**Six-axis Stewart motion platform with a sloshing tank**

**Who and why**
- Ship, vehicle and tank laboratories need to shake a clear tank of water in all six freedoms and film what the water does.

**What it must do**
- Carry 200 kg, counting tank and water.
- Move one freedom at a time, from mid position: heave ±125 mm, surge and sway ±180 mm, roll and pitch ±15°, yaw ±25°.
- Reach 500 mm/s in any straight direction.
- Hold 55 litres or more, visible from all sides. Water must not run the tank's whole length as one wave.
- Stay where it is when power fails.
- If a motion overruns at full speed, nothing hard may strike.

**Limits**
- Standing area 1.7 × 1.5 m; parked height 1.4 m with the tank on.
- Under 270 kg with the tank empty, for a pallet truck and a light hoist.
- 220 V AC, 4.5 kW of drive power.
- Indoors, uneven concrete floor that may be drilled; spilled water is normal.

**Must fit**
- Customers' fixtures: M8 threads on a 100 mm grid.
- Our separate control cabinet. Its leads end in M16 circular plugs and must meet the machine at one place.

**Business**
- 30 machines a year, built to order.
- Factory cost aim €16,000 without the cabinet; price about €32,000.
- We are a small machine-building shop. No part may need a tool above €3,000, and two fitters build each machine.

The designer's answer:

**What a leg has to carry**

I start with the legs, because everything else follows from their force and length. Aboard are 200 kg of payload, about 50 kg of deck and joint blocks, and 25 kg of rods and swivels. Parked, my legs rise 674 mm over a length of 827 mm. With a centred load each holds 275 × 9.81 / (6 × 0.815) = 550 N. A deck pushed far to one side loads some legs more, so I want about twice that continuously, and several times that for acceleration.

Six crank arms with pushrods would sit lower. But heave alone asks for a 125 mm arm, so 550 N becomes 69 N·m, and a 2.4 N·m motor needs a gearbox of about 29:1. Six gearboxes don't fit the cost aim. A 750 W servo turning a ball screw of 10 mm lead directly gives 2.4 × 2π × 0.9 / 0.010 = 1.35 kN rated and 4 kN at its 7.1 N·m peak. At 3,000 rpm it makes 500 mm/s. A leg never changes length faster than the deck moves in a straight line, so that covers the speed target. Six such motors are the 4.5 kW allowed.

Folding the motor beside the screw would shorten the leg, at the price of a belt drive on each. The parked height leaves room for an in-line leg, so I keep it in line.

**Where the joints go**

The lower joints stand in pairs, 145 mm apart, at radius 649 mm. The upper pairs are 98 mm apart at radius 431 mm, turned 60° from the lower ones. The working stroke is 250 mm, from 14 to 264 mm above park. Legs between 841 and 1,091 mm give ±144 mm of heave about a home 161 mm above park.

A parked leg already leans 35°, more than a plain ball-jointed rod end on an upright stud allows, so each end gets a universal joint: an eye shaft turning in a block, crossed by a 12 mm pin. All twelve use the same shaft, pin and bearings, which makes 360 sets a year and serves the cost aim. A leg between two universal joints must also twist. I let the rod turn on its screw instead of adding a swivel. The controller corrects for it: 40° of twist is 10 × 40 / 360 = 1.1 mm.

The joints see their worst load when a leg runs into its end stop, which I estimate at 7.5 kN. Under the middle of the front bearing, 52.5 mm from the pin, the 20 mm journal bends with 7,500 × 52.5 / 785 = 500 MPa. That calls for 42CrMo4 bar and a ground 2 mm fillet at the shoulder. With its notch effect that fillet sees an estimated 680 MPa. Bar of this size tempered to 30 HRC yields at about 750, a margin of only 1.1, and a shaft that breaks lets the deck drop. So the bar is quenched and tempered to 38 HRC: with a yield of about 1,000 MPa the margin is about 1.5, still to be tested. The price is slower machining and baking the shafts after zinc plating, because hydrogen from the bath can crack steel this hard. Two tapered roller bearings, set by a locknut, take out the play. The blocks and forks are milled from C45. At this volume castings would only add patterns.

**Taking the force round the motor**

If the lower clevis bolted to the motor's tail, the leg's force would pass through the brake and encoder housing. Instead, four tie rods run from a cage plate past the motor to the coupling housing, and carry 7.5 / 4 = 1.9 kN each. They clamp the motor by its front flange, and its tail clears the plate by 4 mm.

Above the coupling, a matched pair of 7203 angular-contact bearings holds the screw. The barrel is a 76 mm extruded 6063 section, sawn to 416 mm and honed to 63 mm. It already has the grooves for the limit switches, but its die has yet to be quoted against the €3,000 tooling limit. Housing, bearing block, piston and front cap are machined 6061, to save mass. The hollow 44 mm rod is chromed C45 tube, guided by a bronze bush in the cap and two PTFE bands on the piston. An acetal bush on a small ball bearing steadies the screw's tip inside the rod.

**Running out of travel**

Software limits come first, then a magnetic switch near each end, then a polyurethane ring 30 mm thick that gives 14 mm before anything hard meets. At the top, the switch opens 1 mm past the working stroke and the buffer follows 19 mm later, which barely covers the 18.5 mm that the drive needs by estimate. The switch's spread must still be added; the buffer takes the rest.

The bottom is tighter. The legs park between the switches, so no switch is bridged to start or park. The low one opens 2 mm under park and the buffer is met 4 mm further. At 500 mm/s that distance lasts 8 ms, so drive and buffer must stop the leg together. More room would need a longer barrel or a higher park. The shared stop stays open until the buffer's energy at full speed is worked out; if its 14 mm fall short, one of these must come. The controller keeps to half speed below the working stroke.

**Base, deck and water**

The base is sawn steel box tube, 41 × 35 mm, welded to a 2.28 mm laser-cut flange that runs inward as a cable shelf. Welding pulls a frame out of true, so the three pads under the joint pairs are faced, tapped and reamed afterwards. Six M16 feet level it, each with holes for two M10 floor anchors.

The deck is 9.53 mm steel plate with the M8 grid. The tank, 400 mm wide, 600 mm long and of 16 mm acrylic, stands on it in a bent steel tray. For slosh I allow 10 kPa, three times the still head. A wall strip spanning 324 mm then sees 0.010 × 324² / 8 × 6 / 16² = 3.1 MPa, against some 5 MPa allowed for lasting load on acrylic. What an overrun adds isn't worked out yet. A cemented baffle of clear acrylic halves the length, with one notch for water and one for air. At 6 mm thick it would see 22 MPa by the same sum, so it must be thicker, unless a plate sum with the real pressure difference clears it. The drains are self-closing and open only into a hose.

Uprights on the tray would hide two 50 mm strips on each long side, so it has only a 24 mm rim, which ends below the water, and the tank is glued down on a rubber mat. The glue must hold even in an overrun. Were all six legs to meet their stops at 7.5 kN and pull one way, the full tank, about 85 kg, would take half of the 45 kN, as it is half of what moves. At 175 mm above the mat that pulls the glue at the floor's edge with 22,500 × 175 × 6 / (564 × 368²) = 0.31 MPa, and even a soft polyurethane holds about 1 MPa.

**Cables**

Each leg has a power cable, an encoder cable and two switch leads. They are clamped to a post on the motor and flex in a single free loop down to the shelf. From there they run under saddles to one connector box with thirteen M16 sockets. The box lies under the tank's run-off, so it has a foam gasket, rubber cable seals and sealed sockets. Posts, saddles and gland blocks are printed in PA12, because moulds would break the tooling limit.

**Building it**

The frame is welded, machined and painted, then fitted with feet and box. Each leg is built as a unit, pinned to its joints and bolted to the base, while a jig holds its upper block. The deck is laid on top, dowelled from above and screwed down. The finished tank and tray go on last, with four screws, so they also come off first. Grease nipples reach the joint blocks, the rod bush and the ball nut without dismantling; the ball nut's needs the leg at half stroke.

**Against the brief**

- Payload, 200 kg: met at rest with a centred load: 550 N a leg when parked and an estimated 900 N in the worst leg at the end of surge, against 1.35 kN rated. Off-centre loads and fast mixed motions are to be calculated and tested.
- Travel: met. Heave ±144 mm, surge and sway ±220 mm, roll and pitch ±19°, yaw ±30°.
- Speed: 500 mm/s, met by the screw's lead; to be tested with full payload.
- Tank: volume and view met. It holds about 63 litres when full, and the baffle breaks the long wave, but its strength is open. Walls and baffle are clear, and the tray's rim ends below the water. The four lifting eyes stand before the lowest 32 mm until they are unscrewed.
- Power failure: met at rest. Holding the worst leg takes 900 × 0.010 / 2π = 1.4 N·m, and the brake gives 3.2. The run-on from full speed on the brakes alone needs a sum, then a test.
- Overrun: open. Once the stopping sums are done, to be tested, above all the low end with its 4 mm.
- Standing area: met, 1,517 × 1,323 mm over flange and feet.
- Parked height: met, 1,220 mm over the filler cap.
- Mass: estimated at 210 kg. The steel parts may take it towards 240, still under 270; to be added up from the parts, then weighed. Lifting points for the whole machine aren't in the model yet; the tray's M8 eyes suit only tank and tray.
- Supply, 220 V and 4.5 kW: met, 6 × 750 W = 4,500 W rated.
- Floor: met. The feet level the machine over 14 mm, but fast runs need the anchors.
- Spilled water: the connector box and the joints are sealed. Each coupling housing has two slots with a 220 V motor right under them, so a rubber plug closes each slot and pulls out by its lip to reach the coupling's screws. The plugs are glued up from two layers of cut sheet, which needs no mould. The motors and their plugs still need a protection class in their specification. All this is to be tested with a hose.
- M8 grid and single connection point: met, though the tank's tray covers all but two of the grid's threads.
- Tooling and cost: not costed. Parts and two fitters' hours must be priced against €16,000, and each tool against €3,000, before release. The direct drive, common joints, unkeyed rod, sawn frame and printed cable parts serve the aim.

Two more things to watch. The upper forks are bevelled to clear their blocks by 0.7 mm when rod and joint shaft close to 50°, and between fork and shaft only a few tenths may remain in the worst mix of strokes; the tolerances there must be added up, and the fork relieved further if they use up the gap. And position depends on the controller's twist correction, so each machine needs calibrating.

design.py (build123d, millimetres) builds the pieces and their assembly, and ends with product, the parts list, where each made piece names the folder of its shop programs. Its other words: bodies: what moves as one, the first standing still; joins: how the copies of a body hold; joints: a tree, each at 0 in the pose drawn; stops: copies that meet at the end of a range; loops: pins that close a linkage; couples: gears, screws, belts and cables; cables: drawn only; order: each copy with the way it comes from, and how far; show: about six seconds of the product at work; carries: the load of its use; yearly: how many are made in a year; spec: the ratings, loads, sizes and flows of such a product; drives: what moves each axis; tools: tool points with their payload; unit: two parts of one bought reducer or screw. Part 1 of 3:

FILE: design.py
"""Six-axis Stewart motion platform with a sloshing tank: six in-line electric cylinders between twelve universal joints."""

from functools import cache
from math import cos, hypot, radians, sin, sqrt, tan
from typing import NamedTuple

from build123d import *


# ---------------------------------------------------------------- sizes

# Layout: three pairs of joints on the base and three on the deck, turned 60 degrees from each other
CORNERS = (90, 210, 330)
LOWER_R, LOWER_HALF = 649, 72.5
UPPER_R, UPPER_HALF = 431, 49
LEG = 827  # pin to pin, parked
STROKE, LEAD = 250, 10  # the working stroke and the screw's lead
# The high switch opens TRIP past the working stroke, and the front buffer is met RUN_ON further. The leg that leads a surge or sway at 500 mm/s,
# with the full payload, stops within 18.5 (2 ms of delay included), and in heave within 8
TRIP, RUN_ON = 1, 19
OVERRUN = TRIP + RUN_ON
# A leg parks between its two switches: the low one opens LOW_TRIP under park, and the rear buffer is met PARK under park.
# From full speed, drive and rear buffer stop the leg together
LOW_TRIP, PARK = 2, 6
LOWEST = OVERRUN - PARK  # strokes count from park
HIGHEST = LOWEST + STROKE
TRAVEL = (-PARK, HIGHEST + OVERRUN)  # from buffer to buffer

# Threads: pitch and clearance hole of each coarse size, and counterbores for ISO 4762 heads
PITCH = {3: 0.5, 4: 0.7, 5: 0.8, 6: 1, 8: 1.25, 10: 1.5, 16: 2}
CLEAR = {3: 3.4, 4: 4.5, 5: 5.5, 6: 6.6, 8: 9, 16: 17.5}
COUNTERBORE = {5: 9.5, 6: 10.5, 8: 14}
RUN_OUT = 3  # pitches drilled past a blind thread
FIT = 0.04  # play of a pilot in its seat
EDGE = 0.5  # lead-in chamfer
CUP_FIT, CONE_PLAY = 0.03, 0.01  # interference of tapered and needle cups; the load turns with the shaft, so the cones slide on g6 journals and the locknut can set them
REAMED_FIT = 0.02  # interference of dowels and grease nipples
NIPPLE_D, NIPPLE_L, GREASE_WAY = 6, 5, 3  # flush drive-in grease nipples and breathers, and the holes behind them

# Base
BASE_CORNER, BASE_SIDE = 769, 497  # from the centre to the short and to the long sides
BASE_Z = 38
TUBE_W, TUBE_H, TUBE_WALL, TUBE_R, TUBE_VENT = 41.275, 34.925, 3.175, 4, 5
BRACE_R = 676
FLANGE_T, FLANGE_OUT = 2.28, 24
SHELF_CORNER, SHELF_SIDE, SHELF_R = 375, 347, 40  # the flange runs on inward as a cable shelf
PAD_W, PAD_L, PAD_T, PAD_R = 253, 100, 9.53, 717  # faced, drilled and reamed on the welded frame
FOOT_SPAN, FOOT_D, FOOT_STUD, FOOT_NECK, FOOT_TOP, SOLE_T = 529, 108, 16, 22.5, 111, 4
# A limit stop from a full-speed surge lifts one foot with 2.6 kN and shears the six with 6.7 kN. Each foot takes two of the site's M10 anchors, one on each side of its stud,
# on steel bosses that reach the floor through the sole: 1.3 kN of pull and 0.6 of shear an anchor, and 120 MPa in the stud.
# The feet are anchored to the frame's hole pattern first, and the frame is lowered onto their studs; a ring spanner reaches the anchors under the flange
ANCHOR_D, ANCHOR_AT, ANCHOR_FACE = 12, 40, 21
FOOT_RIM = 10.5
SLEEVE_D, SLEEVE_HOLE = 23.9, 24  # keeps the foot's nuts from crushing the tube
SHELF_Z = BASE_Z + FLANGE_T
TUBE_TOP = SHELF_Z + TUBE_H

# Joint block: x across, y along the bore from the front face, z up from the sole
BLOCK_W, BLOCK_L, BLOCK_H, BLOCK_CHAMFER = 57, 68, 63, 10
SOLE_W, SOLE_H, AXIS_H = 94, 12, 40
REACH = 40  # from the pin to the block's front face
BLOCK_BOLTS = [(x, y) for x in (-38, 38) for y in (14, 58)]
BLOCK_DOWELS = [(x, 29) for x in (-38, 38)]
DOWEL_HOLE, DOWEL_FLOAT = 6.02, 0.5  # the first dowel places a block; the second only clocks it, in a slot that takes this error of pitch each way
BLOCK_BOLT, BLOCK_SINK, DOWEL, DOWEL_L = 8, 8, 6, 16
COVER_HOLES = [(x, AXIS_H + z) for x in (-16, 16) for z in (-16, 16)]
COVER_THREAD, COVER_DEPTH = 3, 6
FRONT_BEARING, REAR_BEARING = (20, 42, 15, 12), (15, 35, 11.75, 10)  # ISO 355 32004 X and 30202: bore, outside, width, cup's width
FRONT_AT, REAR_AT, TAPER = 5, 43, 14
FRONT_SEAL, REAR_SEAL = (35, 42, 4), (25, 35, 4)  # lip seals close both ends of the bore; each runs on a collar
COLLAR_L, BLOCK_NIPPLE_AT = 5, 30
CLIP_GROOVE, CLIP_W, CLIP_T = 37, 1.6, 1.5  # DIN 472 35 x 1.5

# Swivel shaft, pin and fork; the shaft's bar is bought quenched and tempered to 38 HRC, and the shaft is baked after zinc plating
HEAD_D, EYE_W, EYE_FLAT, SHAFT_END = 36, 22, 35, 111
SHAFT_PITCH, SWIVEL_NUT = 1, (15, 24, 8.6)  # GUK M15 x 1; it sets the tapered bearings
SHOULDER_R, WAIST_D = 2, 19
NEEDLE, NEEDLE_AT = (12, 18, 14), 0.1  # DIN 618 HK1214 RS; the sealed end of each stands out of the eye and carries a thrust washer
PIN_D, PIN_L, PIN_PLAY, PIN_GROOVE = 12, 49, 0.02, (11, 4.15)
WASHER_D, WASHER_T, WASHER_LEAD = 26, 3.4, 1
FORK_W, FORK_SLOT, FORK_FILLET = 53, 29, 2.286
FORK_R, FORK_DROP, FORK_WEB = 20, 46, 12
# Legs at opposite buffers close an upper joint to 51 degrees; the fork's inner edges are bevelled to clear block and shaft by FORK_CLEAR at FORK_SWING
FORK_SWING, FORK_CLEAR = 50, 0.7
CLEVIS_R, CLEVIS_DROP, CLEVIS_WEB, CLEVIS_L = 15, 31, 9, 62
CHEEK = (FORK_W + FORK_SLOT) / 4  # middle of a cheek
CLEVIS_BOLTS = [(x, y) for x in (-CHEEK, CHEEK) for y in (-16, 16)]
CLEVIS_PILOT, CLEVIS_PILOT_H, CLEVIS_TAP = 25, 3, 16
FORK_BOLTS = [(x, y) for x in (-6.5, 6.5) for y in (-9, 9)]
FORK_SINK, FORK_PILOT, FORK_PILOT_H = 6.5, 10, 3
GRUB, GRUB_L = 5, 8

# Motor and cage
PLATE_W, PLATE_T, PLATE_R, PLATE_SINK, TIE_SINK = 92, 12, 7, 6.5, 2
MOTOR_W, MOTOR_R, MOTOR_L, MOTOR_FLANGE, MOTOR_COVER, MOTOR_GAP = 90, 7, 157, 10, 35, 4
MOTOR_PILOT, MOTOR_PILOT_H, MOTOR_CIRCLE, MOTOR_SHAFT, MOTOR_SHAFT_L = 80, 3, 100, 16, 35  # IEC 60072 flange FF100
COVER_D, FLUTES, FLUTE_PITCH, FLUTE_L, FLUTE_W, FLUTE_DEPTH = 84, 10, 5, 97, 2, 1.5
SOCKET_PLATE, SOCKET_SCREWS, MOTOR_HOLE_AT, MOTOR_HOLE = 28, 22, -40, (5, 10)
KEY, KEY_L, KEY_OUT = 5, 18, 2  # DIN 6885
POWER_AT, POWER_OUT, ENCODER_AT, ENCODER_OUT, PLUG_THREAD = -96, 76, -138, 47, 20
# Each socket takes an elbow plug: coupling ring, a head with room for the terminations, and a cord grip
RING_D, RING_L, ELBOW_D, ELBOW_AT, ELBOW_L, TAIL_D, TAIL_L, ENCODER_TURN = 25, 12, 21, 23, 34, 18, 14, 32
CORD_THREAD, CORD_THREAD_L, CORD_GRIP_L = 15, 6, 22
TIE_D, TIE_STUD, TIE_THREAD, TIE_TAP, TIE_ROOT, TIE_WASHER = 9.525, 24, 16, 14, 0.3, (6.4, 12, 1.6)
TIE_HEX, TIE_HEX_L = 8, 8  # a socket on this end tightens the stud before the cage plate goes on
TIE_L = MOTOR_GAP + MOTOR_L - MOTOR_FLANGE - TIE_WASHER[2]
TIES = [(x * MOTOR_CIRCLE / sqrt(8), y * MOTOR_CIRCLE / sqrt(8)) for x in (-1, 1) for y in (-1, 1)]

# Coupling housing and screw bearings
HOUSING_L, HOUSING_ROOM, HOUSING_FLOOR, HOUSING_HOLE, HOUSING_TAP = 82, 68, 14, 35, 15
SLOT_W, SLOT_L, SLOT_X = 11, 42, 13.5
SLOT_GRIP, SLOT_BODY, SLOT_LIP, SLOT_LIP_T = 0.4, 8, 2, 2  # the slots' rubber plugs: squeeze, depth, and the lip's overlap and thickness
COUPLING_D, COUPLING_L, COUPLING_AT, CLAMP_AT, CLAMP_SEAT = 40, 46, 18, 8, 5
HOUSING_BOLTS = [(x, y) for x in (-19, 19) for y in (-19, 19)]
# ISO 15 7203 B, bought as a matched pair, back to back. The faces are ground so that the locknut, closing the inner rings, gives 500 N of preload, which lasts to the rated thrust
THRUST_BEARING = (17, 40, 12)
SUPPORT_L, SUPPORT_SPIGOT, SUPPORT_HOLE, SUPPORT_RELIEF, SUPPORT_SINK, SUPPORT_TAP, LOCK_AT, LOCK = 28, 10, 25, 33, 10, 14, 6, 4
RETAINER_L, RETAINER_OUT, RETAINER_BORE, SPACER_D, SCREW_NUT = 11.5, 3, 31, 24, (17, 28, 8.7)  # GUK M17 x 1
# The shim sets only the nip on the outer rings. It is bought 1.2 thick and peeled until the retainer stands SHIM_PROUD proud: to 0.53 on the widest pair, 1.03 on the narrowest
SHIM, SHIM_PROUD = (32, 39.8, 0.53), 0.03
SPACER_L = RETAINER_L + SHIM[2] - SHIM_PROUD
SEAT_DEPTH = SPACER_L - RETAINER_OUT + 2 * THRUST_BEARING[2]

# Barrel and front cap
BARREL_W, BARREL_R, BARREL_L, BORE, BARREL_TAP = 76, 3, 416, 63, 15  # the bore is honed to H8
SPIGOT_D = BORE - FIT
BARREL_BOLTS = [(x, y) for x in (-31, 31) for y in (-31, 31)]
GROOVE_X, GROOVE_MOUTH, GROOVE_LIP, GROOVE_W, GROOVE_DEPTH = 14, 3, 1.5, 4.4, 5.7  # T-slots for 4 mm cylinder switches
PORT_AT = 13  # from each end: the rear port holds a breather, the front one the rod bush's grease nipple
CAP_L, CAP_BOSS, CAP_BOSS_H, CAP_SINK, CAP_GROOVE = 25, 69, 4, 7, (5, 6)
CAP_SPIGOT, CAP_HOLE = 18, 45
BUSH_D, BUSH_L, BUSH_GROOVE, WIPER = 50, 38, (4, 0.6), (44, 54, 7)
BUFFER_T, BUFFER_GIVE, REAR_BUFFER, FRONT_BUFFER = 30, 14, (28, 43), (46, 56)

# Ball screw, piston and rod
SCREW_D, SCREW_SEAT, SCREW_SEAT_L, TIP_D = 20, 14, 21, 12
NUT_D, NUT_L, NUT_FLANGE, NUT_FLANGE_T, NUT_FLATS, NUT_CIRCLE = 36, 55, 58, 10, 44, 47  # outline to DIN 69051
NUT_BOLT, NUT_SINK = 5, 5.5  # the heads lie below the face that meets the buffer
NUT_BOLTS = [(x * NUT_CIRCLE / 2 * cos(radians(a)), NUT_CIRCLE / 2 * sin(radians(a))) for x in (-1, 1) for a in (-45, 0, 45)]
PISTON_D, PISTON_L, PISTON_HOLE, PISTON_TAP = 62, 28, 22, 14
BAND, BAND_GROOVE, BANDS_AT = (58.9, 62.9, 5.6), 5.8, (1.5, 20.7)
# Magnetised along the leg, the ring gives 7.7 mT at a reed when level with it, the switch's 3 mT at SWITCH_REACH, and 1 mT at most further off
MAGNET, MAGNET_AT = (56, 61, 6), 8.5
GREASE_GROOVE, GREASE_TURN = (58, 5), 22.5  # at half stroke it lies under the barrel's middle nipple, and feeds the ball nut at any twist
GREASE_AT = MAGNET_AT + MAGNET[2] + GREASE_GROOVE[1] / 2
AIR_D, AIR_HOLES = 5, [(0, -24.5), (0, 24.5)]  # the air ahead of the piston passes to the breather
ROD_D, ROD_BORE, ROD_THREAD, ROD_PITCH, STUB_L, RELIEF = 44, 34.5, 36, 1.5, 13, 3
PILOT_D, PILOT_L = 40, 21  # the piston's spigot centres it within 0.07 in a seat that is ground in one holding with the rod's outside
ROD_SEAT, ROD_TAP = PILOT_L + 1, STUB_L + 4
END_FLANGE, END_TAP, END_BEVEL = 6, 12, (33, 5.5)  # the bevel clears the upper block
TIP_BEARING, TIP_BEARING_AT, TIP_SHOULDER, TIP_L = (TIP_D, 24, 6), 2, 15, 11  # ISO 15 61901
TIP_CLIP, TIP_GROOVE_W = (11.5, 15.5, 1), 1.1  # DIN 471 12 x 1
TIP_BUSH_D, TIP_BUSH_L, TIP_BUSH_HOLE, TIP_FIT, TIP_LIP = 34.2, TIP_L, 21.5, 0.08, 0.3
TIP_FLATS = 31.5  # the air in the rod passes the bush at two flats, which leave its wall whole for the snap
SWITCH_L, SWITCH_REACH, CLIP_AT = 26, 5, 198  # a switch is open while the magnet's middle is within its reach

# Stations along a leg, from the lower pin
S_PLATE = CLEVIS_DROP
S_TIE = S_PLATE + PLATE_T
S_HOUSING = S_TIE + MOTOR_GAP + MOTOR_L
S_SUPPORT = S_HOUSING + HOUSING_L
S_RETAINER = S_SUPPORT - RETAINER_OUT
S_BEARING = S_RETAINER + SPACER_L
S_BARREL = S_SUPPORT + SUPPORT_L
S_CAP = S_BARREL + BARREL_L
S_BUFFER = S_BARREL + SUPPORT_SPIGOT
S_NUT = S_BUFFER + BUFFER_T + PARK
S_PISTON = S_NUT + NUT_FLANGE_T
S_ROD = S_PISTON + PISTON_L
S_ROD_END = LEG - FORK_DROP - END_FLANGE
S_COUPLING = S_HOUSING + COUPLING_AT
S_SCREW = S_COUPLING + COUPLING_L - SCREW_SEAT_L
S_TIP = S_ROD + PILOT_L + STUB_L + TRAVEL[1] + BUFFER_GIVE
S_GREASE = S_PISTON + GREASE_AT + LOWEST + STROKE / 2  # on the inner face
ROD_L = S_ROD_END - S_ROD

# Deck
DECK_CORNER, DECK_SIDE, DECK_T = 436, 359, 9.53
GRID, GRID_THREAD = 100, 8

# Tank and tray
TANK_W, TANK_H, TANK_CHAMFER, TANK_WALL = 400, 356, 89, 16
TANK_L = 600
SEAL_T = 2
SHELL_L = TANK_L - 2 * (TANK_WALL + SEAL_T)
BAFFLE_T, NOTCH_W, NOTCH_H = 6, 36, 35
FILLER_AT, FILLER_THREAD, FILLER_PITCH, FILLER_BORE, FILLER_FLANGE, FILLER_FLANGE_T, FILLER_OUT = 44, 36, 2, 26, 46, 4, 25
FILLER_ALONG = 150  # ahead of the baffle
FILLER_HOLE, FILLER_CAP_D, FILLER_CAP_L, FILLER_CAP_TOP = 36.2, 44, 31, 5
GRIPS, GRIP_D, GRIP_DEPTH, GRIP_L = 16, 6.35, 0.8, 24  # the cap's flutes stop short of the rim that the jaws hold
DRAIN_Z, DRAIN_D, DRAIN_HOLE, DRAIN_L, DRAIN_THREAD, DRAIN_PITCH = 22, 25, 25.2, 26, 12, 1.5
TRAY_T, TRAY_RIM, TRAY_PLAY, TRAY_NOTCH, MAT_T = 3.42, 24, 1, 18, 6
TRAY_SIDE_L, TRAY_FOOT_X, TRAY_FOOT_W = 510, 226, 35
TRAY_BOLTS = [(x, y) for x in (-216, 216) for y in (-278, 278)]
LUG_L, LUG_W, LUG_T, LUG_HOLE, LUG_Z, LUG_Y = 32, 30, 7.94, 22, 16, 200
TRAY_X, TRAY_Y = TANK_W / 2 + TRAY_PLAY, TANK_L / 2 + TRAY_PLAY

# Cables lie side by side on the shelf, a leg's four to a group, and end in a sealed box behind the front tube
CABLES = {"encoder": (6.5, 3.5, 19.5), "power": (8.5, 12.5, 13), "low": (2.5, 19, 7.5), "high": (2.5, 22, 12)}  # diameter, place in the group, height into the box
LANE_FIRST, LANE_PITCH, LANE_CORNER = 364, 24, 125
CABLE_GRIP = 0.4  # saddles and cable seals press each cable by this
SADDLE_BOLTS, SADDLE_W, SADDLE_H, SADDLE_EAR = (357.5, 442), 12, 13, 6
# A leg's four cables flex only in one free loop, 475 long, from a saddle on the motor's post to a saddle on the shelf. Parked it bends to R108,
# and to R66 (7.8 diameters of the power cable) in the worst mix of strokes; the bends that lie still have 4 diameters or more
LOOP_TILT, LOOP_BEND, LOOP_LEAD, LOOP_LANDING, LOOP_TURN, LOOP_BOLTS = 35, 40, 35, (440, 40), 45, (-19, 19)
MAST_W, MAST_HEEL, MAST_BACK, MAST_FOOT, MAST_WINDOW, TONGUE = 50, -12, 23, 4, (25, 38), (1.6, 1.2)  # the post, from its screw; its tongues lie in the motor's flutes
INSERT = (4, 5, 8)  # thread, outside, length
SHELF_NUT, NUT_POCKET = (4, 7.1, 12), (7.5, 10)  # M4 clinch standoffs, flush beneath, and the room that each takes above the shelf
BOX_L, BOX_OUT, BOX_IN, BOX_T, BOX_SADDLE = 520, 454, 320, 2.66, 320
GLAND_T, GLAND_WINDOW, CABLE_SEAL_T = 12, (363, 436.5, 5.5, 23.5), 2  # the window's nearest and farthest lane, sill and head
POST_D, POST_H, POST_X = 12, 26, 56
GASKET_T, GASKET_W, STOP_D, STOP_H, LID_OVER = 3, 8, 7.5, 2, 6  # the lid lands on stops when its gasket is squeezed by a third
WINDOW_W, WINDOW_AT, WINDOW_LAP, WINDOW_T = 64, 408, 6, 1.5  # the limit board's lamps show through it
BOX_H = BOX_T + POST_H
LID_Z = BOX_H + STOP_H
SOCKET_Z, SOCKET_FIRST, SOCKET_PITCH = 18, 215, 28
SOCKET_THREAD, SOCKET_HOLE, SOCKET_IN, SOCKET_NUT = 16, 16.5, 12, (19, 3)
BOARD_W, BOARD_L, BOARD_T, BOARD_AT, STANDOFF_L, PLUG_IN = 90, 90, 1.6, 398, 8, 7
BOARD_BOLTS = [(x, y) for x in (-24, 24) for y in (-22.5, 30)]
EARTH_AT, EARTH_STUD = (100, -SADDLE_BOLTS[1]), (5, 16)  # a clinch stud in the shelf, through the floor of the box

ABOVE, BELOW = (Align.CENTER, Align.CENTER, Align.MIN), (Align.CENTER, Align.CENTER, Align.MAX)

# ---------------------------------------------------------------- geometry

UP = Vector(0, 0, 1)
LOWER_Z = TUBE_TOP + PAD_T + AXIS_H


def polar(angle, r, t=0, z=0):
    """The point r out along that bearing and t to the left of it."""
    return Vector(r, t, z).rotate(Axis.Z, angle)


def half_side(own, other):
    """Half the length of a hexagon's side that lies own from the centre, between sides that lie other from it."""
    return (other - own / 2) / cos(radians(30))


def hexagon(corner, side, turn=0):
    return [tuple(polar(a + turn, corner, s * half_side(corner, side)))[:2] for a in CORNERS for s in (-1, 1)]


UPPER_Z = LOWER_Z + sqrt(LEG**2 - (polar(0, LOWER_R, LOWER_HALF) - polar(60, UPPER_R, -UPPER_HALF)).length ** 2)
DECK_Z = UPPER_Z + AXIS_H
TRAY_Z = DECK_Z + DECK_T
TANK_Z = TRAY_Z + TRAY_T + MAT_T


class Joint(NamedTuple):
    """A universal joint: its centre, the way into its block, the way up from the block's sole, and the way out of its fork."""

    at: Vector
    into: Vector
    up: Vector
    out: Vector

    @property
    def pin(self):
        return self.into.cross(self.out).normalized()

    @property
    def block(self):
        return Location(Plane(self.at + self.into * REACH - self.up * AXIS_H, self.into.cross(self.up), self.up))

    @property
    def shaft(self):
        return Location(Plane(self.at, self.pin, self.into))

    @property
    def fork(self):
        return Location(Plane(self.at, self.pin, self.out))


class Leg(NamedTuple):
    """Both frames start at the lower pin, with z along the leg and x along the pin of their own end."""

    corner: int
    hand: int
    axis: Vector
    lower: Joint
    upper: Joint

    def cylinder(self, station=0):
        return Location(Plane(self.lower.at + self.axis * station, self.lower.pin, self.axis))

    def rod(self, station=0):
        return Location(Plane(self.lower.at + self.axis * station, self.upper.pin, self.axis))


def lay_leg(corner, hand):
    foot = polar(corner, LOWER_R, hand * LOWER_HALF, LOWER_Z)
    head = polar(corner + 60 * hand, UPPER_R, -hand * UPPER_HALF, UPPER_Z)
    axis = (head - foot).normalized()
    return Leg(corner, hand, axis, Joint(foot, polar(corner, 1), UP, -axis), Joint(head, polar(corner + 60 * hand, -1), -UP, axis))


LEGS = [lay_leg(corner, hand) for corner in CORNERS for hand in (-1, 1)]
LOWER, UPPER = [leg.lower for leg in LEGS], [leg.upper for leg in LEGS]
JOINTS = LOWER + UPPER


def plan(place, points):
    """Where points of a placed piece fall, seen from above."""
    return [tuple((place * Pos(*p)).position)[:2] for p in points]


# The sides' own frame has x along the tube and the outside toward -y
SIDES = [Rot(Z=a - 90) for a in CORNERS]
ENDS = [Rot(Z=a + 90) for a in CORNERS]
SIDE_AT, END_AT = BASE_SIDE - TUBE_W / 2, BASE_CORNER - TUBE_W / 2
SIDE_TUBE_L, CORNER_TUBE_L = 2 * half_side(SIDE_AT, END_AT), 2 * half_side(END_AT, SIDE_AT)
BRACE_L = 2 * half_side(BRACE_R, BASE_SIDE - TUBE_W)
FOOT_PLACES = [side * Pos(x, -SIDE_AT) for side in SIDES for x in (-FOOT_SPAN, FOOT_SPAN)]
FEET = [p for foot in FOOT_PLACES for p in plan(foot, [(0, 0)])]
ANCHORS = [(0, -ANCHOR_AT), (0, ANCHOR_AT)]
PAD_BOLTS, PAD_DOWELS = ([(x + s * LOWER_HALF, PAD_R - LOWER_R - REACH - y) for s in (-1, 1) for x, y in holes] for holes in (BLOCK_BOLTS, BLOCK_DOWELS))
TUBE_BOLTS = [(x, y + END_AT - PAD_R) for x, y in PAD_BOLTS if y < 0]  # the pad's outer holes run on through the corner tube's top
DECK_BOLTS, DECK_DOWELS = ([p for joint in UPPER for p in plan(joint.block, holes)] for holes in (BLOCK_BOLTS, BLOCK_DOWELS))
DECK_GRID = [(GRID * i, GRID * j) for i in range(-3, 4) for j in range(-3, 4) if hypot(i, j) <= 3]

LANES = [(d, LANE_FIRST + group * LANE_PITCH + place, height) for group in range(3) for d, place, height in CABLES.values()]
SADDLES = [side * Pos(x, 0) for side in SIDES[1:] for x in (-270, 270)]
SADDLES += [end * Pos(x, -LANE_CORNER) for end, x in zip(ENDS[1:], (104, -104))]
SADDLES += [Pos(x, 0) for x in (-BOX_SADDLE, BOX_SADDLE)]
BOX_BOLTS = [(s * (BOX_L - GLAND_T) / 2, -m) for s in (-1, 1) for m in SADDLE_BOLTS]
POSTS = [(s * POST_X, -m) for s in (-1, 1) for m in SADDLE_BOLTS]
LID_BOLTS = BOX_BOLTS + POSTS
WAYS = (-1, 1, 1, 1, -1, -1)  # the left legs' cables run anticlockwise to the box, the right legs' clockwise
LOOP_LANES = {kind: place - CABLES["power"][1] for kind, (_, place, _) in CABLES.items()}
LANDINGS = [Pos(polar(leg.corner, LOOP_LANDING[0], leg.hand * LOOP_LANDING[1])) * Rot(Z=leg.corner + 90 - 90 * way) for leg, way in zip(LEGS, WAYS)]
SADDLE_SCREWS = [p for saddles, bolts in ((SADDLES, SADDLE_BOLTS), (LANDINGS, LOOP_BOLTS)) for saddle in saddles for p in plan(saddle, [(0, -m) for m in bolts])]
SHELF_BOLTS = SADDLE_SCREWS + LID_BOLTS
ENCODER_SOCKETS = [s * (SOCKET_FIRST - 2 * group * SOCKET_PITCH) for s in (-1, 1) for group in range(3)]
POWER_SOCKETS = [s * (SOCKET_FIRST - (2 * group + 1) * SOCKET_PITCH) for s in (-1, 1) for group in range(3)]
STANDOFFS = [(x, y - BOARD_AT) for x, y in BOARD_BOLTS]

# The tank's section, x across and y up from its underside
MITRE = TANK_WALL * tan(radians(22.5))
SIDE_H, TOP_W, SLOPE_W = TANK_H - TANK_CHAMFER, TANK_W - 2 * TANK_CHAMFER, TANK_CHAMFER * sqrt(2)
FLOOR_W = TANK_W - 2 * TANK_WALL
TANK_OUTSIDE = [(-TANK_W / 2, 0), (TANK_W / 2, 0), (TANK_W / 2, SIDE_H), (TOP_W / 2, TANK_H), (-TOP_W / 2, TANK_H), (-TANK_W / 2, SIDE_H)]
TANK_INSIDE = [(s * x, y) for s in (1, -1) for x, y in [(FLOOR_W / 2, TANK_WALL), (FLOOR_W / 2, SIDE_H - MITRE), (TOP_W / 2 - MITRE, TANK_H - TANK_WALL)][::s]]

# ---------------------------------------------------------------- features


def pitch_drill(d, pitch=None):
    return round(d - (pitch or PITCH[d]), 1)


def drilled(d, depth):
    """A hole down from each location."""
    Cylinder(d / 2, depth, align=BELOW, mode=Mode.SUBTRACT)


def tapped(d, depth):
    """A blind thread down from each location, in a hole drilled deeper."""
    drilled(d, depth)
    drilled(pitch_drill(d), depth + RUN_OUT * PITCH[d])


def led_in(d):
    """A lead-in chamfer at the mouth of a bore at each location."""
    Cone(d / 2 - EDGE, d / 2 + EDGE, 2 * EDGE, align=BELOW, mode=Mode.SUBTRACT)


def outline(points, plane=Plane.XY):
    with BuildSketch(plane) as sketch:
        Polygon(*points, align=None)
    return sketch.sketch


def half_section(*runs):
    """The half section of a round piece from runs of (diameter, z)."""
    return outline([(d / 2, z) for run in runs for d, z in run], Plane.XZ)


def shank(d, z0, z1, edge=EDGE):
    """An outside diameter with a chamfer at both ends."""
    return [(d - 2 * edge, z0), (d, z0 + edge), (d, z1 - edge), (d - 2 * edge, z1)]


def bore(d, z0, z1, edge=EDGE):
    """An inside diameter with a chamfer at both ends."""
    return [(d + 2 * edge, z0), (d, z0 + edge), (d, z1 - edge), (d + 2 * edge, z1)]


def neck(d, z0, z1):
    return [(d, z0), (d, z1)]


def turned(outside, inside=None):
    """A plain turned piece; both profiles rise along z."""
    with BuildPart() as piece:
        revolve(half_section(outside, (inside or neck(0, outside[0][1], outside[-1][1]))[::-1]), Axis.Z)
    return piece.part


def facing(z, way=1):
    """The plane at that height, looking up or down, with the piece's own x."""
    return Plane((0, 0, z), (1, 0, 0), (0, 0, way))


# ---------------------------------------------------------------- base


def mitred_tube(length, mitre, holes=()):
    """Box section along x; a positive mitre leaves the -y face the longer. A vent lets the welds breathe."""
    run = tan(radians(mitre)) * TUBE_W / 2
    with BuildPart() as tube:
        with BuildSketch(Plane.YZ):
            RectangleRounded(TUBE_W, TUBE_H, TUBE_R)
            RectangleRounded(TUBE_W - 2 * TUBE_WALL, TUBE_H - 2 * TUBE_WALL, TUBE_R - TUBE_WALL, mode=Mode.SUBTRACT)
        extrude(amount=length / 2 + TUBE_W, both=True)
        corners = [(-length / 2 - run, -TUBE_W / 2), (length / 2 + run, -TUBE_W / 2), (length / 2 - run, TUBE_W / 2), (run - length / 2, TUBE_W / 2)]
        extrude(outline(corners), TUBE_H, both=True, mode=Mode.INTERSECT)
        with Locations(Plane.ZX.offset(TUBE_W / 2)):
            drilled(TUBE_VENT, 2 * TUBE_WALL)
        for x in holes:
            with Locations((x, 0)):
                Hole(SLEEVE_HOLE / 2)
    return tube.part


def make_side_tube():
    return mitred_tube(SIDE_TUBE_L, 30, (-FOOT_SPAN, FOOT_SPAN))


def make_corner_tube():
    with BuildPart() as tube:
        add(mitred_tube(CORNER_TUBE_L, 30))
        with Locations(facing(TUBE_H / 2)), Locations(*TUBE_BOLTS):
            drilled(BLOCK_BOLT, 2 * TUBE_WALL)
    return tube.part


def make_corner_brace():
    return mitred_tube(BRACE_L, -30)


FOOT_SLEEVE = shank(SLEEVE_D, 0, TUBE_H), neck(CLEAR[FOOT_STUD], 0, TUBE_H)


def make_foot_sleeve():
    return turned(*FOOT_SLEEVE)


def make_base_flange():
    with BuildPart() as flange:
        with BuildSketch():
            Polygon(*hexagon(SHELF_CORNER, SHELF_SIDE), align=None)
            window = fillet(vertices(), SHELF_R)
            Polygon(*hexagon(BASE_CORNER + FLANGE_OUT, BASE_SIDE + FLANGE_OUT), align=None, mode=Mode.REPLACE)
            add(window, mode=Mode.SUBTRACT)
        extrude(amount=FLANGE_T)
        with Locations(*FEET):
            Hole(CLEAR[FOOT_STUD] / 2)
        with Locations(*SHELF_BOLTS):
            Hole(SHELF_NUT[1] / 2)
        with Locations(EARTH_AT):
            Hole(EARTH_STUD[0] / 2)
    return flange.part


def make_corner_pad():
    with BuildPart() as pad:
        with BuildSketch():
            RectangleRounded(PAD_W, PAD_L, 2)
        extrude(amount=PAD_T)
        with Locations(*PAD_BOLTS):
            Hole(BLOCK_BOLT / 2)
        with Locations(*PAD_DOWELS):
            Hole((DOWEL - REAMED_FIT) / 2)
    return pad.part


def make_foot():
    with BuildPart() as foot:
        add(turned([(FOOT_D - 1, SOLE_T), (FOOT_D, FOOT_RIM), (72, FOOT_RIM), (28, FOOT_NECK), (FOOT_STUD, FOOT_NECK), (FOOT_STUD, FOOT_TOP - 1), (FOOT_STUD - 2, FOOT_TOP)]))
        with Locations(*ANCHORS):
            Cylinder(ANCHOR_FACE / 2, SOLE_T, align=ABOVE)
        with Locations(facing(FOOT_RIM)), Locations(*ANCHORS):
            drilled(ANCHOR_D, FOOT_RIM)
            Cylinder(ANCHOR_FACE / 2, FOOT_NECK, align=ABOVE, mode=Mode.SUBTRACT)
    return foot.part


def make_foot_sole():
    """Level with the foot's bosses, so the anchors clamp steel to the floor."""
    with BuildPart() as sole:
        Cylinder((FOOT_D - 1) / 2, SOLE_T, align=ABOVE)
        with Locations(*ANCHORS):
            Hole(ANCHOR_FACE / 2)
    return sole.part


# ---------------------------------------------------------------- universal joints

FRONT_END = FRONT_AT + FRONT_BEARING[2]
REAR_END = REAR_AT + REAR_BEARING[2]
DOWEL_MOUTHS = [BLOCK_DOWELS[0], *[(BLOCK_DOWELS[1][0] + s * DOWEL_FLOAT, BLOCK_DOWELS[1][1]) for s in (-1, 1)]]


def joint_block(hung):
    """Both bearing seats are bored from the front; the rear cup bears on a circlip. A nipple in the top fills the room between the seals."""
    half = [(SOLE_W / 2, 0), (SOLE_W / 2, SOLE_H), (BLOCK_W / 2, SOLE_H), (BLOCK_W / 2, BLOCK_H - BLOCK_CHAMFER), (BLOCK_W / 2 - BLOCK_CHAMFER, BLOCK_H)]
    front, rear = Plane((0, 0, AXIS_H), (1, 0, 0), (0, -1, 0)), Plane((0, BLOCK_L, AXIS_H), (1, 0, 0), (0, 1, 0))
    with BuildPart() as block:
        extrude(outline(half + [(-x, z) for x, z in half[::-1]], Plane.XZ), -BLOCK_L)
        with Locations(front):
            drilled(FRONT_BEARING[1] - CUP_FIT, FRONT_END)
            drilled(REAR_BEARING[1] - CUP_FIT, BLOCK_L)
            led_in(FRONT_BEARING[1])
        with Locations(front.offset(CLIP_W - REAR_AT)):
            drilled(CLIP_GROOVE, CLIP_W)
        with Locations(rear):
            led_in(REAR_BEARING[1])
            with Locations(*[(x, z - AXIS_H) for x, z in COVER_HOLES]):
                tapped(COVER_THREAD, COVER_DEPTH)
        with Locations((0, BLOCK_NIPPLE_AT, BLOCK_H)):
            drilled(NIPPLE_D - REAMED_FIT, BLOCK_H - AXIS_H)
        with BuildSketch():
            with Locations(BLOCK_DOWELS[0]):
                Circle(DOWEL_HOLE / 2)
            with Locations(BLOCK_DOWELS[1]):
                SlotCenterToCenter(2 * DOWEL_FLOAT, DOWEL_HOLE)
        extrude(amount=SOLE_H, mode=Mode.SUBTRACT)
        for x, y in DOWEL_MOUTHS:
            with Locations(Plane((x, y, 0), z_dir=-UP)):
                led_in(DOWEL)
        with Locations(facing(SOLE_H)), Locations(*BLOCK_BOLTS):
            if hung:
                drilled(BLOCK_BOLT, SOLE_H)
            else:
                drilled(CLEAR[BLOCK_BOLT], SOLE_H)
                drilled(COUNTERBORE[BLOCK_BOLT], BLOCK_SINK)
    return block.part


def make_lower_block():
    return joint_block(hung=False)


def make_upper_block():
    return joint_block(hung=True)


JOURNALS = (FRONT_BEARING[0] - CONE_PLAY, REACH + SHOULDER_R, REACH + FRONT_END + 1), (REAR_BEARING[0] - CONE_PLAY, REACH + REAR_AT - 2, REACH + REAR_END + 3)


def shaft_profile(stock=0):
    """On from the head's shoulder: its fillet's two ends, front journal, a waist that tapers to the rear journal, and the locknut's thread."""
    front, rear = (neck(d + stock, z0, z1) for d, z0, z1 in JOURNALS)
    return [
        (JOURNALS[0][0] + 2 * SHOULDER_R, REACH + stock / 2), *front, *neck(WAIST_D, front[1][1] + 2, rear[0][1] - 10), *rear,
        *neck(SWIVEL_NUT[0], rear[1][1] + 1, SHAFT_END - 1), (SWIVEL_NUT[0] - 2, SHAFT_END),
    ]


def make_swivel_shaft():
    shoulder, *stem = [(d / 2, z) for d, z in shaft_profile()]
    with BuildPart() as shaft:
        with BuildSketch(Plane.XZ):
            with BuildLine():
                Polyline((HEAD_D / 2, 0), (HEAD_D / 2, REACH), shoulder)
                RadiusArc(shoulder, stem[0], SHOULDER_R)
                Polyline(*stem, (0, SHAFT_END), (0, -HEAD_D / 2))
                RadiusArc((0, -HEAD_D / 2), (HEAD_D / 2, 0), -HEAD_D / 2)
            make_face()
        revolve(axis=Axis.Z)
        with Locations(*[(s * (EYE_W + HEAD_D) / 2, 0, EYE_FLAT) for s in (-1, 1)]):
            Box(HEAD_D, 2 * HEAD_D, 2 * HEAD_D, align=BELOW, mode=Mode.SUBTRACT)
        with Locations(Plane.YZ):
            Hole((NEEDLE[1] - CUP_FIT) / 2)
        with Locations(Plane.YZ.offset(EYE_W / 2), Plane.ZY.offset(EYE_W / 2)):
            led_in(NEEDLE[1])
    return shaft.part


# Each collar has a lead-in for its seal's lip; the front one bridges the shaft's fillet and bears on the head
FRONT_COLLAR = shank(FRONT_SEAL[0], 0, COLLAR_L), [*bore(FRONT_BEARING[0] + 0.03, 0, COLLAR_L, SHOULDER_R)[:2], (FRONT_BEARING[0] + 0.03, COLLAR_L)]
REAR_COLLAR = shank(REAR_SEAL[0], 0, COLLAR_L), bore(REAR_BEARING[0] + 0.03, 0, COLLAR_L)


def make_front_collar():
    return turned(*FRONT_COLLAR)


def make_rear_collar():
    return turned(*REAR_COLLAR)


def pin_profile(d):
    """The set screw drops into the groove."""
    ends, z0, z1 = shank(d, -PIN_L / 2, PIN_L / 2, EDGE + (d - PIN_D + PIN_PLAY) / 2), CHEEK - PIN_GROOVE[1] / 2, CHEEK + PIN_GROOVE[1] / 2
    return [*ends[:2], (d, z0), *neck(PIN_GROOVE[0], z0, z1), (d, z1), *ends[2:]]


def make_joint_pin():
    return turned(pin_profile(PIN_D - PIN_PLAY))


# Pressed onto the end of its needle cup; the chamfer leads the eye into the fork
THRUST_WASHER = [(WASHER_D, 0), *shank(WASHER_D, 0, WASHER_T, WASHER_LEAD)[2:]], [*bore(NEEDLE[1] - CUP_FIT, 0, WASHER_T)[:2], (NEEDLE[1] - CUP_FIT, WASHER_T)]


def make_thrust_washer():
    return turned(*THRUST_WASHER)


def fork_cuts(tip, floor):
    """Slot, pin hole and set screw of a fork whose pin lies along x through the origin."""
    with BuildSketch(Plane.XZ) as slot:
        with Locations((0, floor)):
            RectangleRounded(FORK_SLOT, 2 * (tip - floor), FORK_FILLET, align=(Align.CENTER, Align.MIN))
    extrude(slot.sketch, CLEVIS_L, both=True, mode=Mode.SUBTRACT)
    with Locations(Plane.YZ):
        Hole(PIN_D / 2)
    with Locations(Plane.YZ.offset(FORK_W / 2), Plane.ZY.offset(FORK_W / 2)):
        led_in(PIN_D)
    with Locations((CHEEK, 0, tip)):
        drilled(GRUB, tip)


def clevis_tangent():
    """Where a flank of the clevis, rising from the web's corner, meets the round tip."""
    y, z = CLEVIS_L / 2, CLEVIS_WEB - CLEVIS_DROP
    far, run = y * y + z * z, sqrt(y * y + z * z - CLEVIS_R**2)
    return CLEVIS_R * (CLEVIS_R * y - run * z) / far, CLEVIS_R * (CLEVIS_R * z + run * y) / far


def make_clevis():
    (y, z), half, floor = clevis_tangent(), CLEVIS_L / 2, CLEVIS_WEB - CLEVIS_DROP
    with BuildPart() as clevis:
        with BuildSketch(Plane.YZ):
            with BuildLine():
                Polyline((-y, z), (-half, floor), (-half, -CLEVIS_DROP), (half, -CLEVIS_DROP), (half, floor), (y, z))
                ThreePointArc((y, z), (0, CLEVIS_R), (-y, z))
            make_face()
        extrude(amount=FORK_W / 2, both=True)
        fork_cuts(CLEVIS_R, floor)
        with Locations(facing(-CLEVIS_DROP, -1)):
            Cylinder((CLEVIS_PILOT - FIT) / 2, CLEVIS_PILOT_H, align=ABOVE)
            with Locations(*CLEVIS_BOLTS):
                tapped(6, CLEVIS_TAP)
    return clevis.part


def fork_flanks():
    """The fork's outline from the pin's level round its back; +y is toward the block, and the bevel there lies parallel to the block's face at FORK_SWING."""
    along, across, room = cos(radians(FORK_SWING)), sin(radians(FORK_SWING)), REACH - FORK_CLEAR
    return [(-FORK_R, 0), (-FORK_R, -FORK_DROP), ((room - FORK_DROP * along) / across, -FORK_DROP), (FORK_R, (FORK_R * across - room) / along), (FORK_R, 0)]


SWING_FLOOR = HEAD_D / 2 + FORK_CLEAR


def make_fork():
    with BuildPart() as fork:
        with BuildSketch(Plane.YZ):
            Circle(FORK_R)
            Polygon(*fork_flanks(), align=None)
        extrude(amount=FORK_W / 2, both=True)
        fork_cuts(FORK_R, FORK_WEB - FORK_DROP)
        with BuildSketch(Plane.XZ.rotated((FORK_SWING - 90, 0, 0))):  # the slot again, along the shaft at FORK_SWING
            with Locations((0, -SWING_FLOOR)):
                RectangleRounded(FORK_SLOT, FORK_DROP, FORK_FILLET, align=(Align.CENTER, Align.MIN))
        extrude(amount=CLEVIS_L, both=True, mode=Mode.SUBTRACT)
        with Locations(facing(-FORK_DROP, -1)):
            drilled(FORK_PILOT, FORK_PILOT_H + EDGE)
            led_in(FORK_PILOT)
        with Locations(facing(FORK_WEB - FORK_DROP)), Locations(*FORK_BOLTS):
            drilled(CLEAR[6], FORK_WEB)
            drilled(COUNTERBORE[6], FORK_SINK)
    return fork.part


# ---------------------------------------------------------------- motor cage and drive


def make_cage_plate():
    with BuildPart() as plate:
        with BuildSketch():
            RectangleRounded(PLATE_W, PLATE_W, PLATE_R)
        extrude(amount=PLATE_T)
        Hole(CLEVIS_PILOT / 2)
        with Locations(facing(PLATE_T)), Locations(*CLEVIS_BOLTS):
            CounterBoreHole(CLEAR[6] / 2, COUNTERBORE[6] / 2, PLATE_SINK)
        with Locations(facing(0, -1)):
            led_in(CLEVIS_PILOT)
            with Locations(*TIES):
                CounterBoreHole(CLEAR[5] / 2, COUNTERBORE[5] / 2, TIE_SINK)
    return plate.part


TIE_ROD = [*neck(TIE_D, 0, TIE_L), *neck(6, TIE_L, TIE_L + TIE_STUD - 0.8), (4.4, TIE_L + TIE_STUD)]


def make_tie_rod():
    with BuildPart() as rod:
        add(turned(TIE_ROD))
        fillet(edges().filter_by_position(Axis.Z, TIE_L - EDGE, TIE_L + EDGE).sort_by(SortBy.LENGTH)[0], TIE_ROOT)
        with Locations(facing(0, -1)):
            tapped(5, TIE_TAP)
        with BuildSketch():
            Circle(TIE_D)
            RegularPolygon(TIE_HEX / 2, 6, major_radius=False, mode=Mode.SUBTRACT)
        extrude(amount=TIE_HEX_L, mode=Mode.SUBTRACT)
    return rod.part

def make_motor():
    """z = 0 is the flange's face; the sockets look along +y."""
    half, body = MOTOR_W / 2, MOTOR_L - MOTOR_COVER
    with BuildPart() as motor:
        with BuildSketch():
            RectangleRounded(MOTOR_W, MOTOR_W, MOTOR_R)
            with Locations(*TIES):
                Circle(CLEAR[6] / 2, mode=Mode.SUBTRACT)
        extrude(amount=-MOTOR_FLANGE)
        Cylinder((MOTOR_PILOT - FIT) / 2, MOTOR_PILOT_H, align=ABOVE)
        with BuildSketch(Plane.XY.offset(-MOTOR_FLANGE)):
            Rectangle(MOTOR_W, MOTOR_W)
            with GridLocations(MOTOR_W, MOTOR_W, 2, 2):
                RectangleRounded(32, 32, 6, mode=Mode.SUBTRACT)
        extrude(amount=MOTOR_FLANGE - body)
        with BuildSketch(Plane.XY.offset(-2 * MOTOR_FLANGE)):  # the grooves between the body's ribs
            with Locations(Rot(Z=-90), Rot(Z=90), Rot(Z=180)), Locations((0, half)), GridLocations(FLUTE_PITCH, 0, FLUTES, 1):
                Rectangle(FLUTE_W, 2 * FLUTE_DEPTH)
            with GridLocations(8 * FLUTE_PITCH, 0, 2, 1), Locations((0, half)), GridLocations(FLUTE_PITCH, 0, 3, 1):
                Rectangle(FLUTE_W, 2 * FLUTE_DEPTH)
        extrude(amount=-FLUTE_L, mode=Mode.SUBTRACT)
        with BuildSketch(Plane.XY.offset(-body)):  # ribbed cover over brake and encoder
            Circle(COVER_D / 2)
            with Locations((0, ENCODER_OUT)):
                Rectangle(30, 12, align=(Align.CENTER, Align.MAX))
            with Locations(*[Rot(Z=side + 7 * i) for side in (90, 180, 270) for i in range(-4, 5)]), Locations((0, COVER_D / 2)):
                Rectangle(FLUTE_W, 2 * FLUTE_DEPTH, mode=Mode.SUBTRACT)
        extrude(amount=-MOTOR_COVER)
        with Locations(facing(-body, -1)), GridLocations(50, 82, 2, 2):
            Cylinder(3, 3, align=ABOVE)
        with Locations(Plane((0, half, POWER_AT), (1, 0, 0), (0, 1, 0))):
            Box(SOCKET_PLATE, SOCKET_PLATE, 3, align=ABOVE)
            with GridLocations(SOCKET_SCREWS, SOCKET_SCREWS, 2, 2):
                Cylinder(2, 4.5, align=ABOVE)
            Cylinder(12, POWER_OUT - half, align=ABOVE)
            Cylinder(PLUG_THREAD / 2, POWER_OUT - half + 8, align=ABOVE)
        with Locations(Plane((0, POWER_OUT + 8, POWER_AT), (1, 0, 0), (0, 1, 0))):
            drilled(15, 10)
        with Locations(Plane((0, ENCODER_OUT, ENCODER_AT), (1, 0, 0), (0, 1, 0))):
            drilled(PLUG_THREAD, 8)
            with GridLocations(SOCKET_SCREWS, SOCKET_SCREWS, 2, 2):
                Cylinder(2, 1.5, align=ABOVE)
        with Locations(Plane((0, half, MOTOR_HOLE_AT), z_dir=(0, 1, 0))):
            tapped(*MOTOR_HOLE)
        revolve(half_section(neck(17.2, MOTOR_PILOT_H, -19), neck(46, -19, -105), neck(17.2, -105, -124), [(0, -124), (0, MOTOR_PILOT_H)]), Axis.Z, mode=Mode.SUBTRACT)
    return motor.part


def key_seat(d, z):
    """Where a key lies in the -y side of a shaft."""
    return Pos(0, KEY - KEY_OUT - d / 2, z) * Rot(X=90)


def make_key():
    with BuildPart() as key:
        with BuildSketch():
            SlotOverall(KEY_L, KEY, rotation=90)
        extrude(amount=KEY)
    return key.part


MOTOR_KEY, SCREW_KEY = key_seat(MOTOR_SHAFT, MOTOR_SHAFT_L - KEY_L / 2 - 2), key_seat(SCREW_SEAT, KEY_L / 2 + 2)


def make_motor_rotor():
    with BuildPart() as rotor:
        add(turned([*neck(17, -123.8, -104.8), *neck(45, -104.8, -19.2), *neck(17, -19.2, MOTOR_PILOT_H), *neck(MOTOR_SHAFT, MOTOR_PILOT_H, MOTOR_SHAFT_L)]))
        add(MOTOR_KEY * make_key(), mode=Mode.SUBTRACT)
    return rotor.part


# z = 0 is the socket's face, and the cable leaves along -y
ELBOW = [*shank(RING_D, 0, RING_L - 4), *neck(RING_D - 2, RING_L - 4, RING_L - 3), *shank(RING_D, RING_L - 3, RING_L), *neck(ELBOW_D, RING_L, ELBOW_L - 1.5), (ELBOW_D - 3, ELBOW_L)]
TAIL = Pos(0, -TAIL_L, ELBOW_AT) * Rot(X=90)


def elbow_plug(outside, inside=None):
    with BuildPart() as plug:
        add(turned(outside, inside))
        with Locations(TAIL):
            Cylinder(TAIL_D / 2, TAIL_L, align=BELOW)
            drilled(CORD_THREAD, CORD_THREAD_L + 2)
    return plug.part


def make_power_plug():
    return elbow_plug(ELBOW, [*neck(PLUG_THREAD, 0, 9), *neck(14.8, 9, -1), (0, -1), (0, ELBOW_L)])


def make_encoder_plug():
    return elbow_plug([*neck(PLUG_THREAD, -6, 0), *ELBOW])


def make_cord_grip():
    """Its domed nut closes a collet and a seal on the sheath."""
    with BuildPart() as grip:
        outside = [*neck(CORD_THREAD, -CORD_THREAD_L, 0), *neck(TAIL_D - 2, 0, CORD_GRIP_L - 4), (TAIL_D - 6, CORD_GRIP_L)]
        with BuildSketch(Plane.XY.offset(CORD_GRIP_L / 2)):
            RegularPolygon((TAIL_D - 1) / 2, 6, major_radius=False)
        extrude(amount=CORD_GRIP_L / 4)
        add(turned(outside))
        Hole(CABLES["power"][0] / 2)
    return grip.part


CLAMPS = [(SLOT_X, CLAMP_AT), (-SLOT_X, COUPLING_L - CLAMP_AT)]


def make_coupling():
    """Two slit, keyed hubs with a disc pack at each."""
    hub, top = 2 * CLAMP_AT, COUPLING_L - 2 * CLAMP_AT
    outside = [*neck(COUPLING_D, 0, hub), *neck(24, hub, hub + 3), *neck(COUPLING_D, hub + 3, top - 3), *neck(24, top - 3, top), *neck(COUPLING_D, top, COUPLING_L)]
    with BuildPart() as coupling:
        add(turned(outside, [*neck(MOTOR_SHAFT, 0, COUPLING_L / 2), *neck(SCREW_SEAT, COUPLING_L / 2, COUPLING_L)]))
        for (x, z), d, middle in zip(CLAMPS, (MOTOR_SHAFT, SCREW_SEAT), (COUPLING_L / 4, COUPLING_L * 3 / 4)):
            with Locations((0, -d / 2, middle)):
                Box(KEY + FIT, 4.6, COUPLING_L / 2, mode=Mode.SUBTRACT)
            with Locations((x, 0, z)):
                Box(2 * SLOT_X, 1.5, hub, mode=Mode.SUBTRACT)
            with Locations(Plane((x, COUPLING_D / 2, z), z_dir=(0, 1, 0))):
                drilled(9, COUPLING_D / 2 - CLAMP_SEAT)
                drilled(CLEAR[5], COUPLING_D / 2)
                drilled(5, COUPLING_D)
    return coupling.part


def make_coupling_housing():
    with BuildPart() as housing:
        with BuildSketch():
            RectangleRounded(MOTOR_W, MOTOR_W, MOTOR_R)
        extrude(amount=HOUSING_L)
        with Locations(facing(0, -1)):
            drilled(MOTOR_PILOT, MOTOR_PILOT_H + 1)
            drilled(HOUSING_ROOM, HOUSING_L - HOUSING_FLOOR)
            led_in(MOTOR_PILOT)
            with Locations(*TIES):
                tapped(6, HOUSING_TAP)
        with Locations(facing(HOUSING_L)):
            drilled(HOUSING_HOLE, HOUSING_FLOOR)
            led_in(HOUSING_HOLE)
            with Locations(*HOUSING_BOLTS):
                drilled(CLEAR[6], HOUSING_FLOOR)
        with BuildSketch(Plane((0, MOTOR_W / 2, HOUSING_L / 2), (1, 0, 0), (0, 1, 0))):  # a key reaches the coupling's screws through these
            with GridLocations(2 * SLOT_X, 0, 2, 1):
                SlotOverall(SLOT_L, SLOT_W, rotation=90)
        extrude(amount=-MOTOR_W / 4, mode=Mode.SUBTRACT)
    return housing.part


def make_slot_plug():
    """Two layers of sheet, bonded: a body squeezed into the slot, and a lip to pull it out by. z = 0 is the housing's face."""
    with BuildPart() as plug:
        with BuildSketch():
            SlotOverall(SLOT_L + SLOT_GRIP, SLOT_W + SLOT_GRIP, rotation=90)
        extrude(amount=-SLOT_BODY)
        with BuildSketch():
            SlotOverall(SLOT_L + 2 * SLOT_LIP, SLOT_W + 2 * SLOT_LIP, rotation=90)
        extrude(amount=SLOT_LIP_T)
    return plug.part


def make_bearing_block():
    with BuildPart() as block:
        with BuildSketch():
            RectangleRounded(BARREL_W, BARREL_W, BARREL_R)
        extrude(amount=SUPPORT_L)
        add(turned([(SPIGOT_D, SUPPORT_L), *shank(SPIGOT_D, SUPPORT_L, S_BUFFER - S_SUPPORT)[2:]]))
        Hole(SUPPORT_HOLE / 2)
        with Locations(facing(0, -1)):
            drilled(THRUST_BEARING[1], SEAT_DEPTH)
            drilled(SUPPORT_RELIEF, SEAT_DEPTH + 2)
            led_in(THRUST_BEARING[1])
            with Locations(*HOUSING_BOLTS):
                tapped(6, SUPPORT_TAP)
            with Locations(*BARREL_BOLTS):
                CounterBoreHole(CLEAR[6] / 2, COUNTERBORE[6] / 2, SUPPORT_SINK)
        with Locations(Plane((0, -BARREL_W / 2, LOCK_AT), z_dir=(0, -1, 0))):
            drilled(LOCK, BARREL_W / 2)
    return block.part


# The retainer's nose centres the housing, whose screws press it onto the outer rings
RETAINER_D = THRUST_BEARING[1] - FIT
RETAINER = [*shank(HOUSING_HOLE - FIT, 0, RETAINER_OUT)[:2], (HOUSING_HOLE - FIT, RETAINER_OUT), (RETAINER_D, RETAINER_OUT), *shank(RETAINER_D, 0, RETAINER_L)[2:]], neck(RETAINER_BORE, 0, RETAINER_L)
SPACER = neck(SPACER_D, 0, SPACER_L), bore(THRUST_BEARING[0] + 0.1, 0, SPACER_L)


def make_retainer_ring():
    return turned(*RETAINER)


def make_spacer():
    return turned(*SPACER)


# ---------------------------------------------------------------- cylinder


def make_ball_screw():
    """z = 0 is the motor end: coupling seat, journal with the locknut's thread, collar, ball track, and the tip with its bearing's seat and circlip groove."""
    journal, collar, tip = S_RETAINER - SCREW_NUT[2] - 2 - S_SCREW, S_SUPPORT + SEAT_DEPTH - S_SCREW, S_TIP - S_SCREW
    seat = tip + TIP_BEARING_AT
    groove = seat + TIP_BEARING[2]
    with BuildPart() as screw:
        add(turned([
            *neck(SCREW_SEAT, 0, journal), *neck(THRUST_BEARING[0], journal, collar), *neck(SPACER_D, collar, collar + 6), *neck(SCREW_D, collar + 6, tip),
            *neck(TIP_SHOULDER, tip, seat), *neck(TIP_D, seat, groove), *neck(TIP_CLIP[0], groove, groove + TIP_GROOVE_W), (TIP_D, groove + TIP_GROOVE_W), *shank(TIP_D, 0, tip + TIP_L)[2:],
        ]))
        add(SCREW_KEY * make_key(), mode=Mode.SUBTRACT)
    return screw.part


def make_ball_nut():
    """Its grease hole meets the piston's."""
    with BuildPart() as nut:
        with BuildSketch():
            Circle(NUT_FLANGE / 2)
            Rectangle(NUT_FLANGE, NUT_FLATS, mode=Mode.INTERSECT)
        extrude(amount=NUT_FLANGE_T)
        with Locations(facing(0, -1)), Locations(*NUT_BOLTS):
            CounterBoreHole(CLEAR[NUT_BOLT] / 2, COUNTERBORE[NUT_BOLT] / 2, NUT_SINK)
        Cylinder((NUT_D - FIT) / 2, NUT_L, align=ABOVE)
        Hole(SCREW_D / 2 + 0.1)
        with Locations(Plane.YZ.rotated((0, 0, GREASE_TURN))), Locations((0, NUT_FLANGE_T + GREASE_AT)):
            Hole(GREASE_WAY / 2)
    return nut.part


def stub(d, pitch, shoulder, tip):
    """A male thread with a relief at its shoulder and a chamfer at its tip, from the shoulder out."""
    way = 1 if tip > shoulder else -1
    relief = shoulder + way * RELIEF
    return [*neck(d - 1.6 * pitch, shoulder, relief), *neck(d, relief, tip - way * pitch), (d - 2 * pitch, tip)]


PISTON_GROOVES = sorted([(z, BAND_GROOVE, BAND[0]) for z in BANDS_AT] + [(MAGNET_AT, MAGNET[2], MAGNET[0]), (GREASE_AT - GREASE_GROOVE[1] / 2, GREASE_GROOVE[1], GREASE_GROOVE[0])])
PILOT_END, NUT_SEAT = PISTON_L + PILOT_L, NUT_L - NUT_FLANGE_T + EDGE
PISTON_BORE = [*bore(NUT_D, 0, 1)[:2], (NUT_D, NUT_SEAT), *neck(PISTON_HOLE, NUT_SEAT, PILOT_END + STUB_L)]
PISTON = [*shank(PISTON_D, 0, PISTON_L), (PILOT_D - FIT, PISTON_L), *shank(PILOT_D - FIT, PISTON_L, PILOT_END)[2:], *stub(ROD_THREAD, ROD_PITCH, PILOT_END, PILOT_END + STUB_L)]


def make_piston():
    with BuildPart() as piston:
        add(turned(PISTON, PISTON_BORE))
        for z, width, d in PISTON_GROOVES:
            revolve(half_section(neck(d, z, z + width), neck(BORE, z + width, z)), Axis.Z, mode=Mode.SUBTRACT)
        with Locations(facing(0, -1)), Locations(*NUT_BOLTS):
            tapped(NUT_BOLT, PISTON_TAP)
        with Locations(*AIR_HOLES):
            Hole(AIR_D / 2)
        with Locations(Plane.YZ.rotated((0, 0, GREASE_TURN))), Locations((0, GREASE_AT)):
            Hole(GREASE_WAY / 2)
    return piston.part


def make_rod():
    """Cold-drawn tube, ground outside and inside on one axis. Both its threads seat on a shoulder, with high-strength threadlocker."""
    seat = [*bore(PILOT_D, 0, ROD_SEAT)[:2], (PILOT_D, ROD_SEAT)]
    lower, upper = ROD_SEAT + ROD_TAP, ROD_L - ROD_TAP
    return turned(neck(ROD_D, 0, ROD_L), [*seat, *neck(ROD_THREAD, ROD_SEAT, lower), *neck(ROD_BORE, lower, upper), *neck(ROD_THREAD, upper, ROD_L)])


ROD_END = [
    *stub(ROD_THREAD, ROD_PITCH, 0, -STUB_L)[::-1], *neck(ROD_D, 0, END_FLANGE - END_BEVEL[1]), (END_BEVEL[0], END_FLANGE),
    (FORK_PILOT - FIT, END_FLANGE), *shank(FORK_PILOT - FIT, 0, END_FLANGE + FORK_PILOT_H)[2:],
]


def make_rod_end():
    """It is turned home by a bar between two of the fork's screws."""
    with BuildPart() as end:
        add(turned(ROD_END))
        with Locations(facing(END_FLANGE)), Locations(*FORK_BOLTS):
            tapped(6, END_TAP)
    return end.part


# It stands still on the tip's ball bearing and only slides in the rod; the bearing snaps in past a lip
TIP_SEAT = TIP_BEARING[1] - TIP_FIT, TIP_BEARING_AT, TIP_BEARING_AT + TIP_BEARING[2]
TIP_BUSH = shank(TIP_BUSH_D, 0, TIP_BUSH_L), [
    *neck(TIP_BUSH_HOLE, 0, TIP_BEARING_AT), *neck(*TIP_SEAT), *neck(TIP_BEARING[1] - 2 * TIP_LIP, TIP_SEAT[2], TIP_SEAT[2] + 1), (TIP_BEARING[1] + 0.2, TIP_BUSH_L),
]
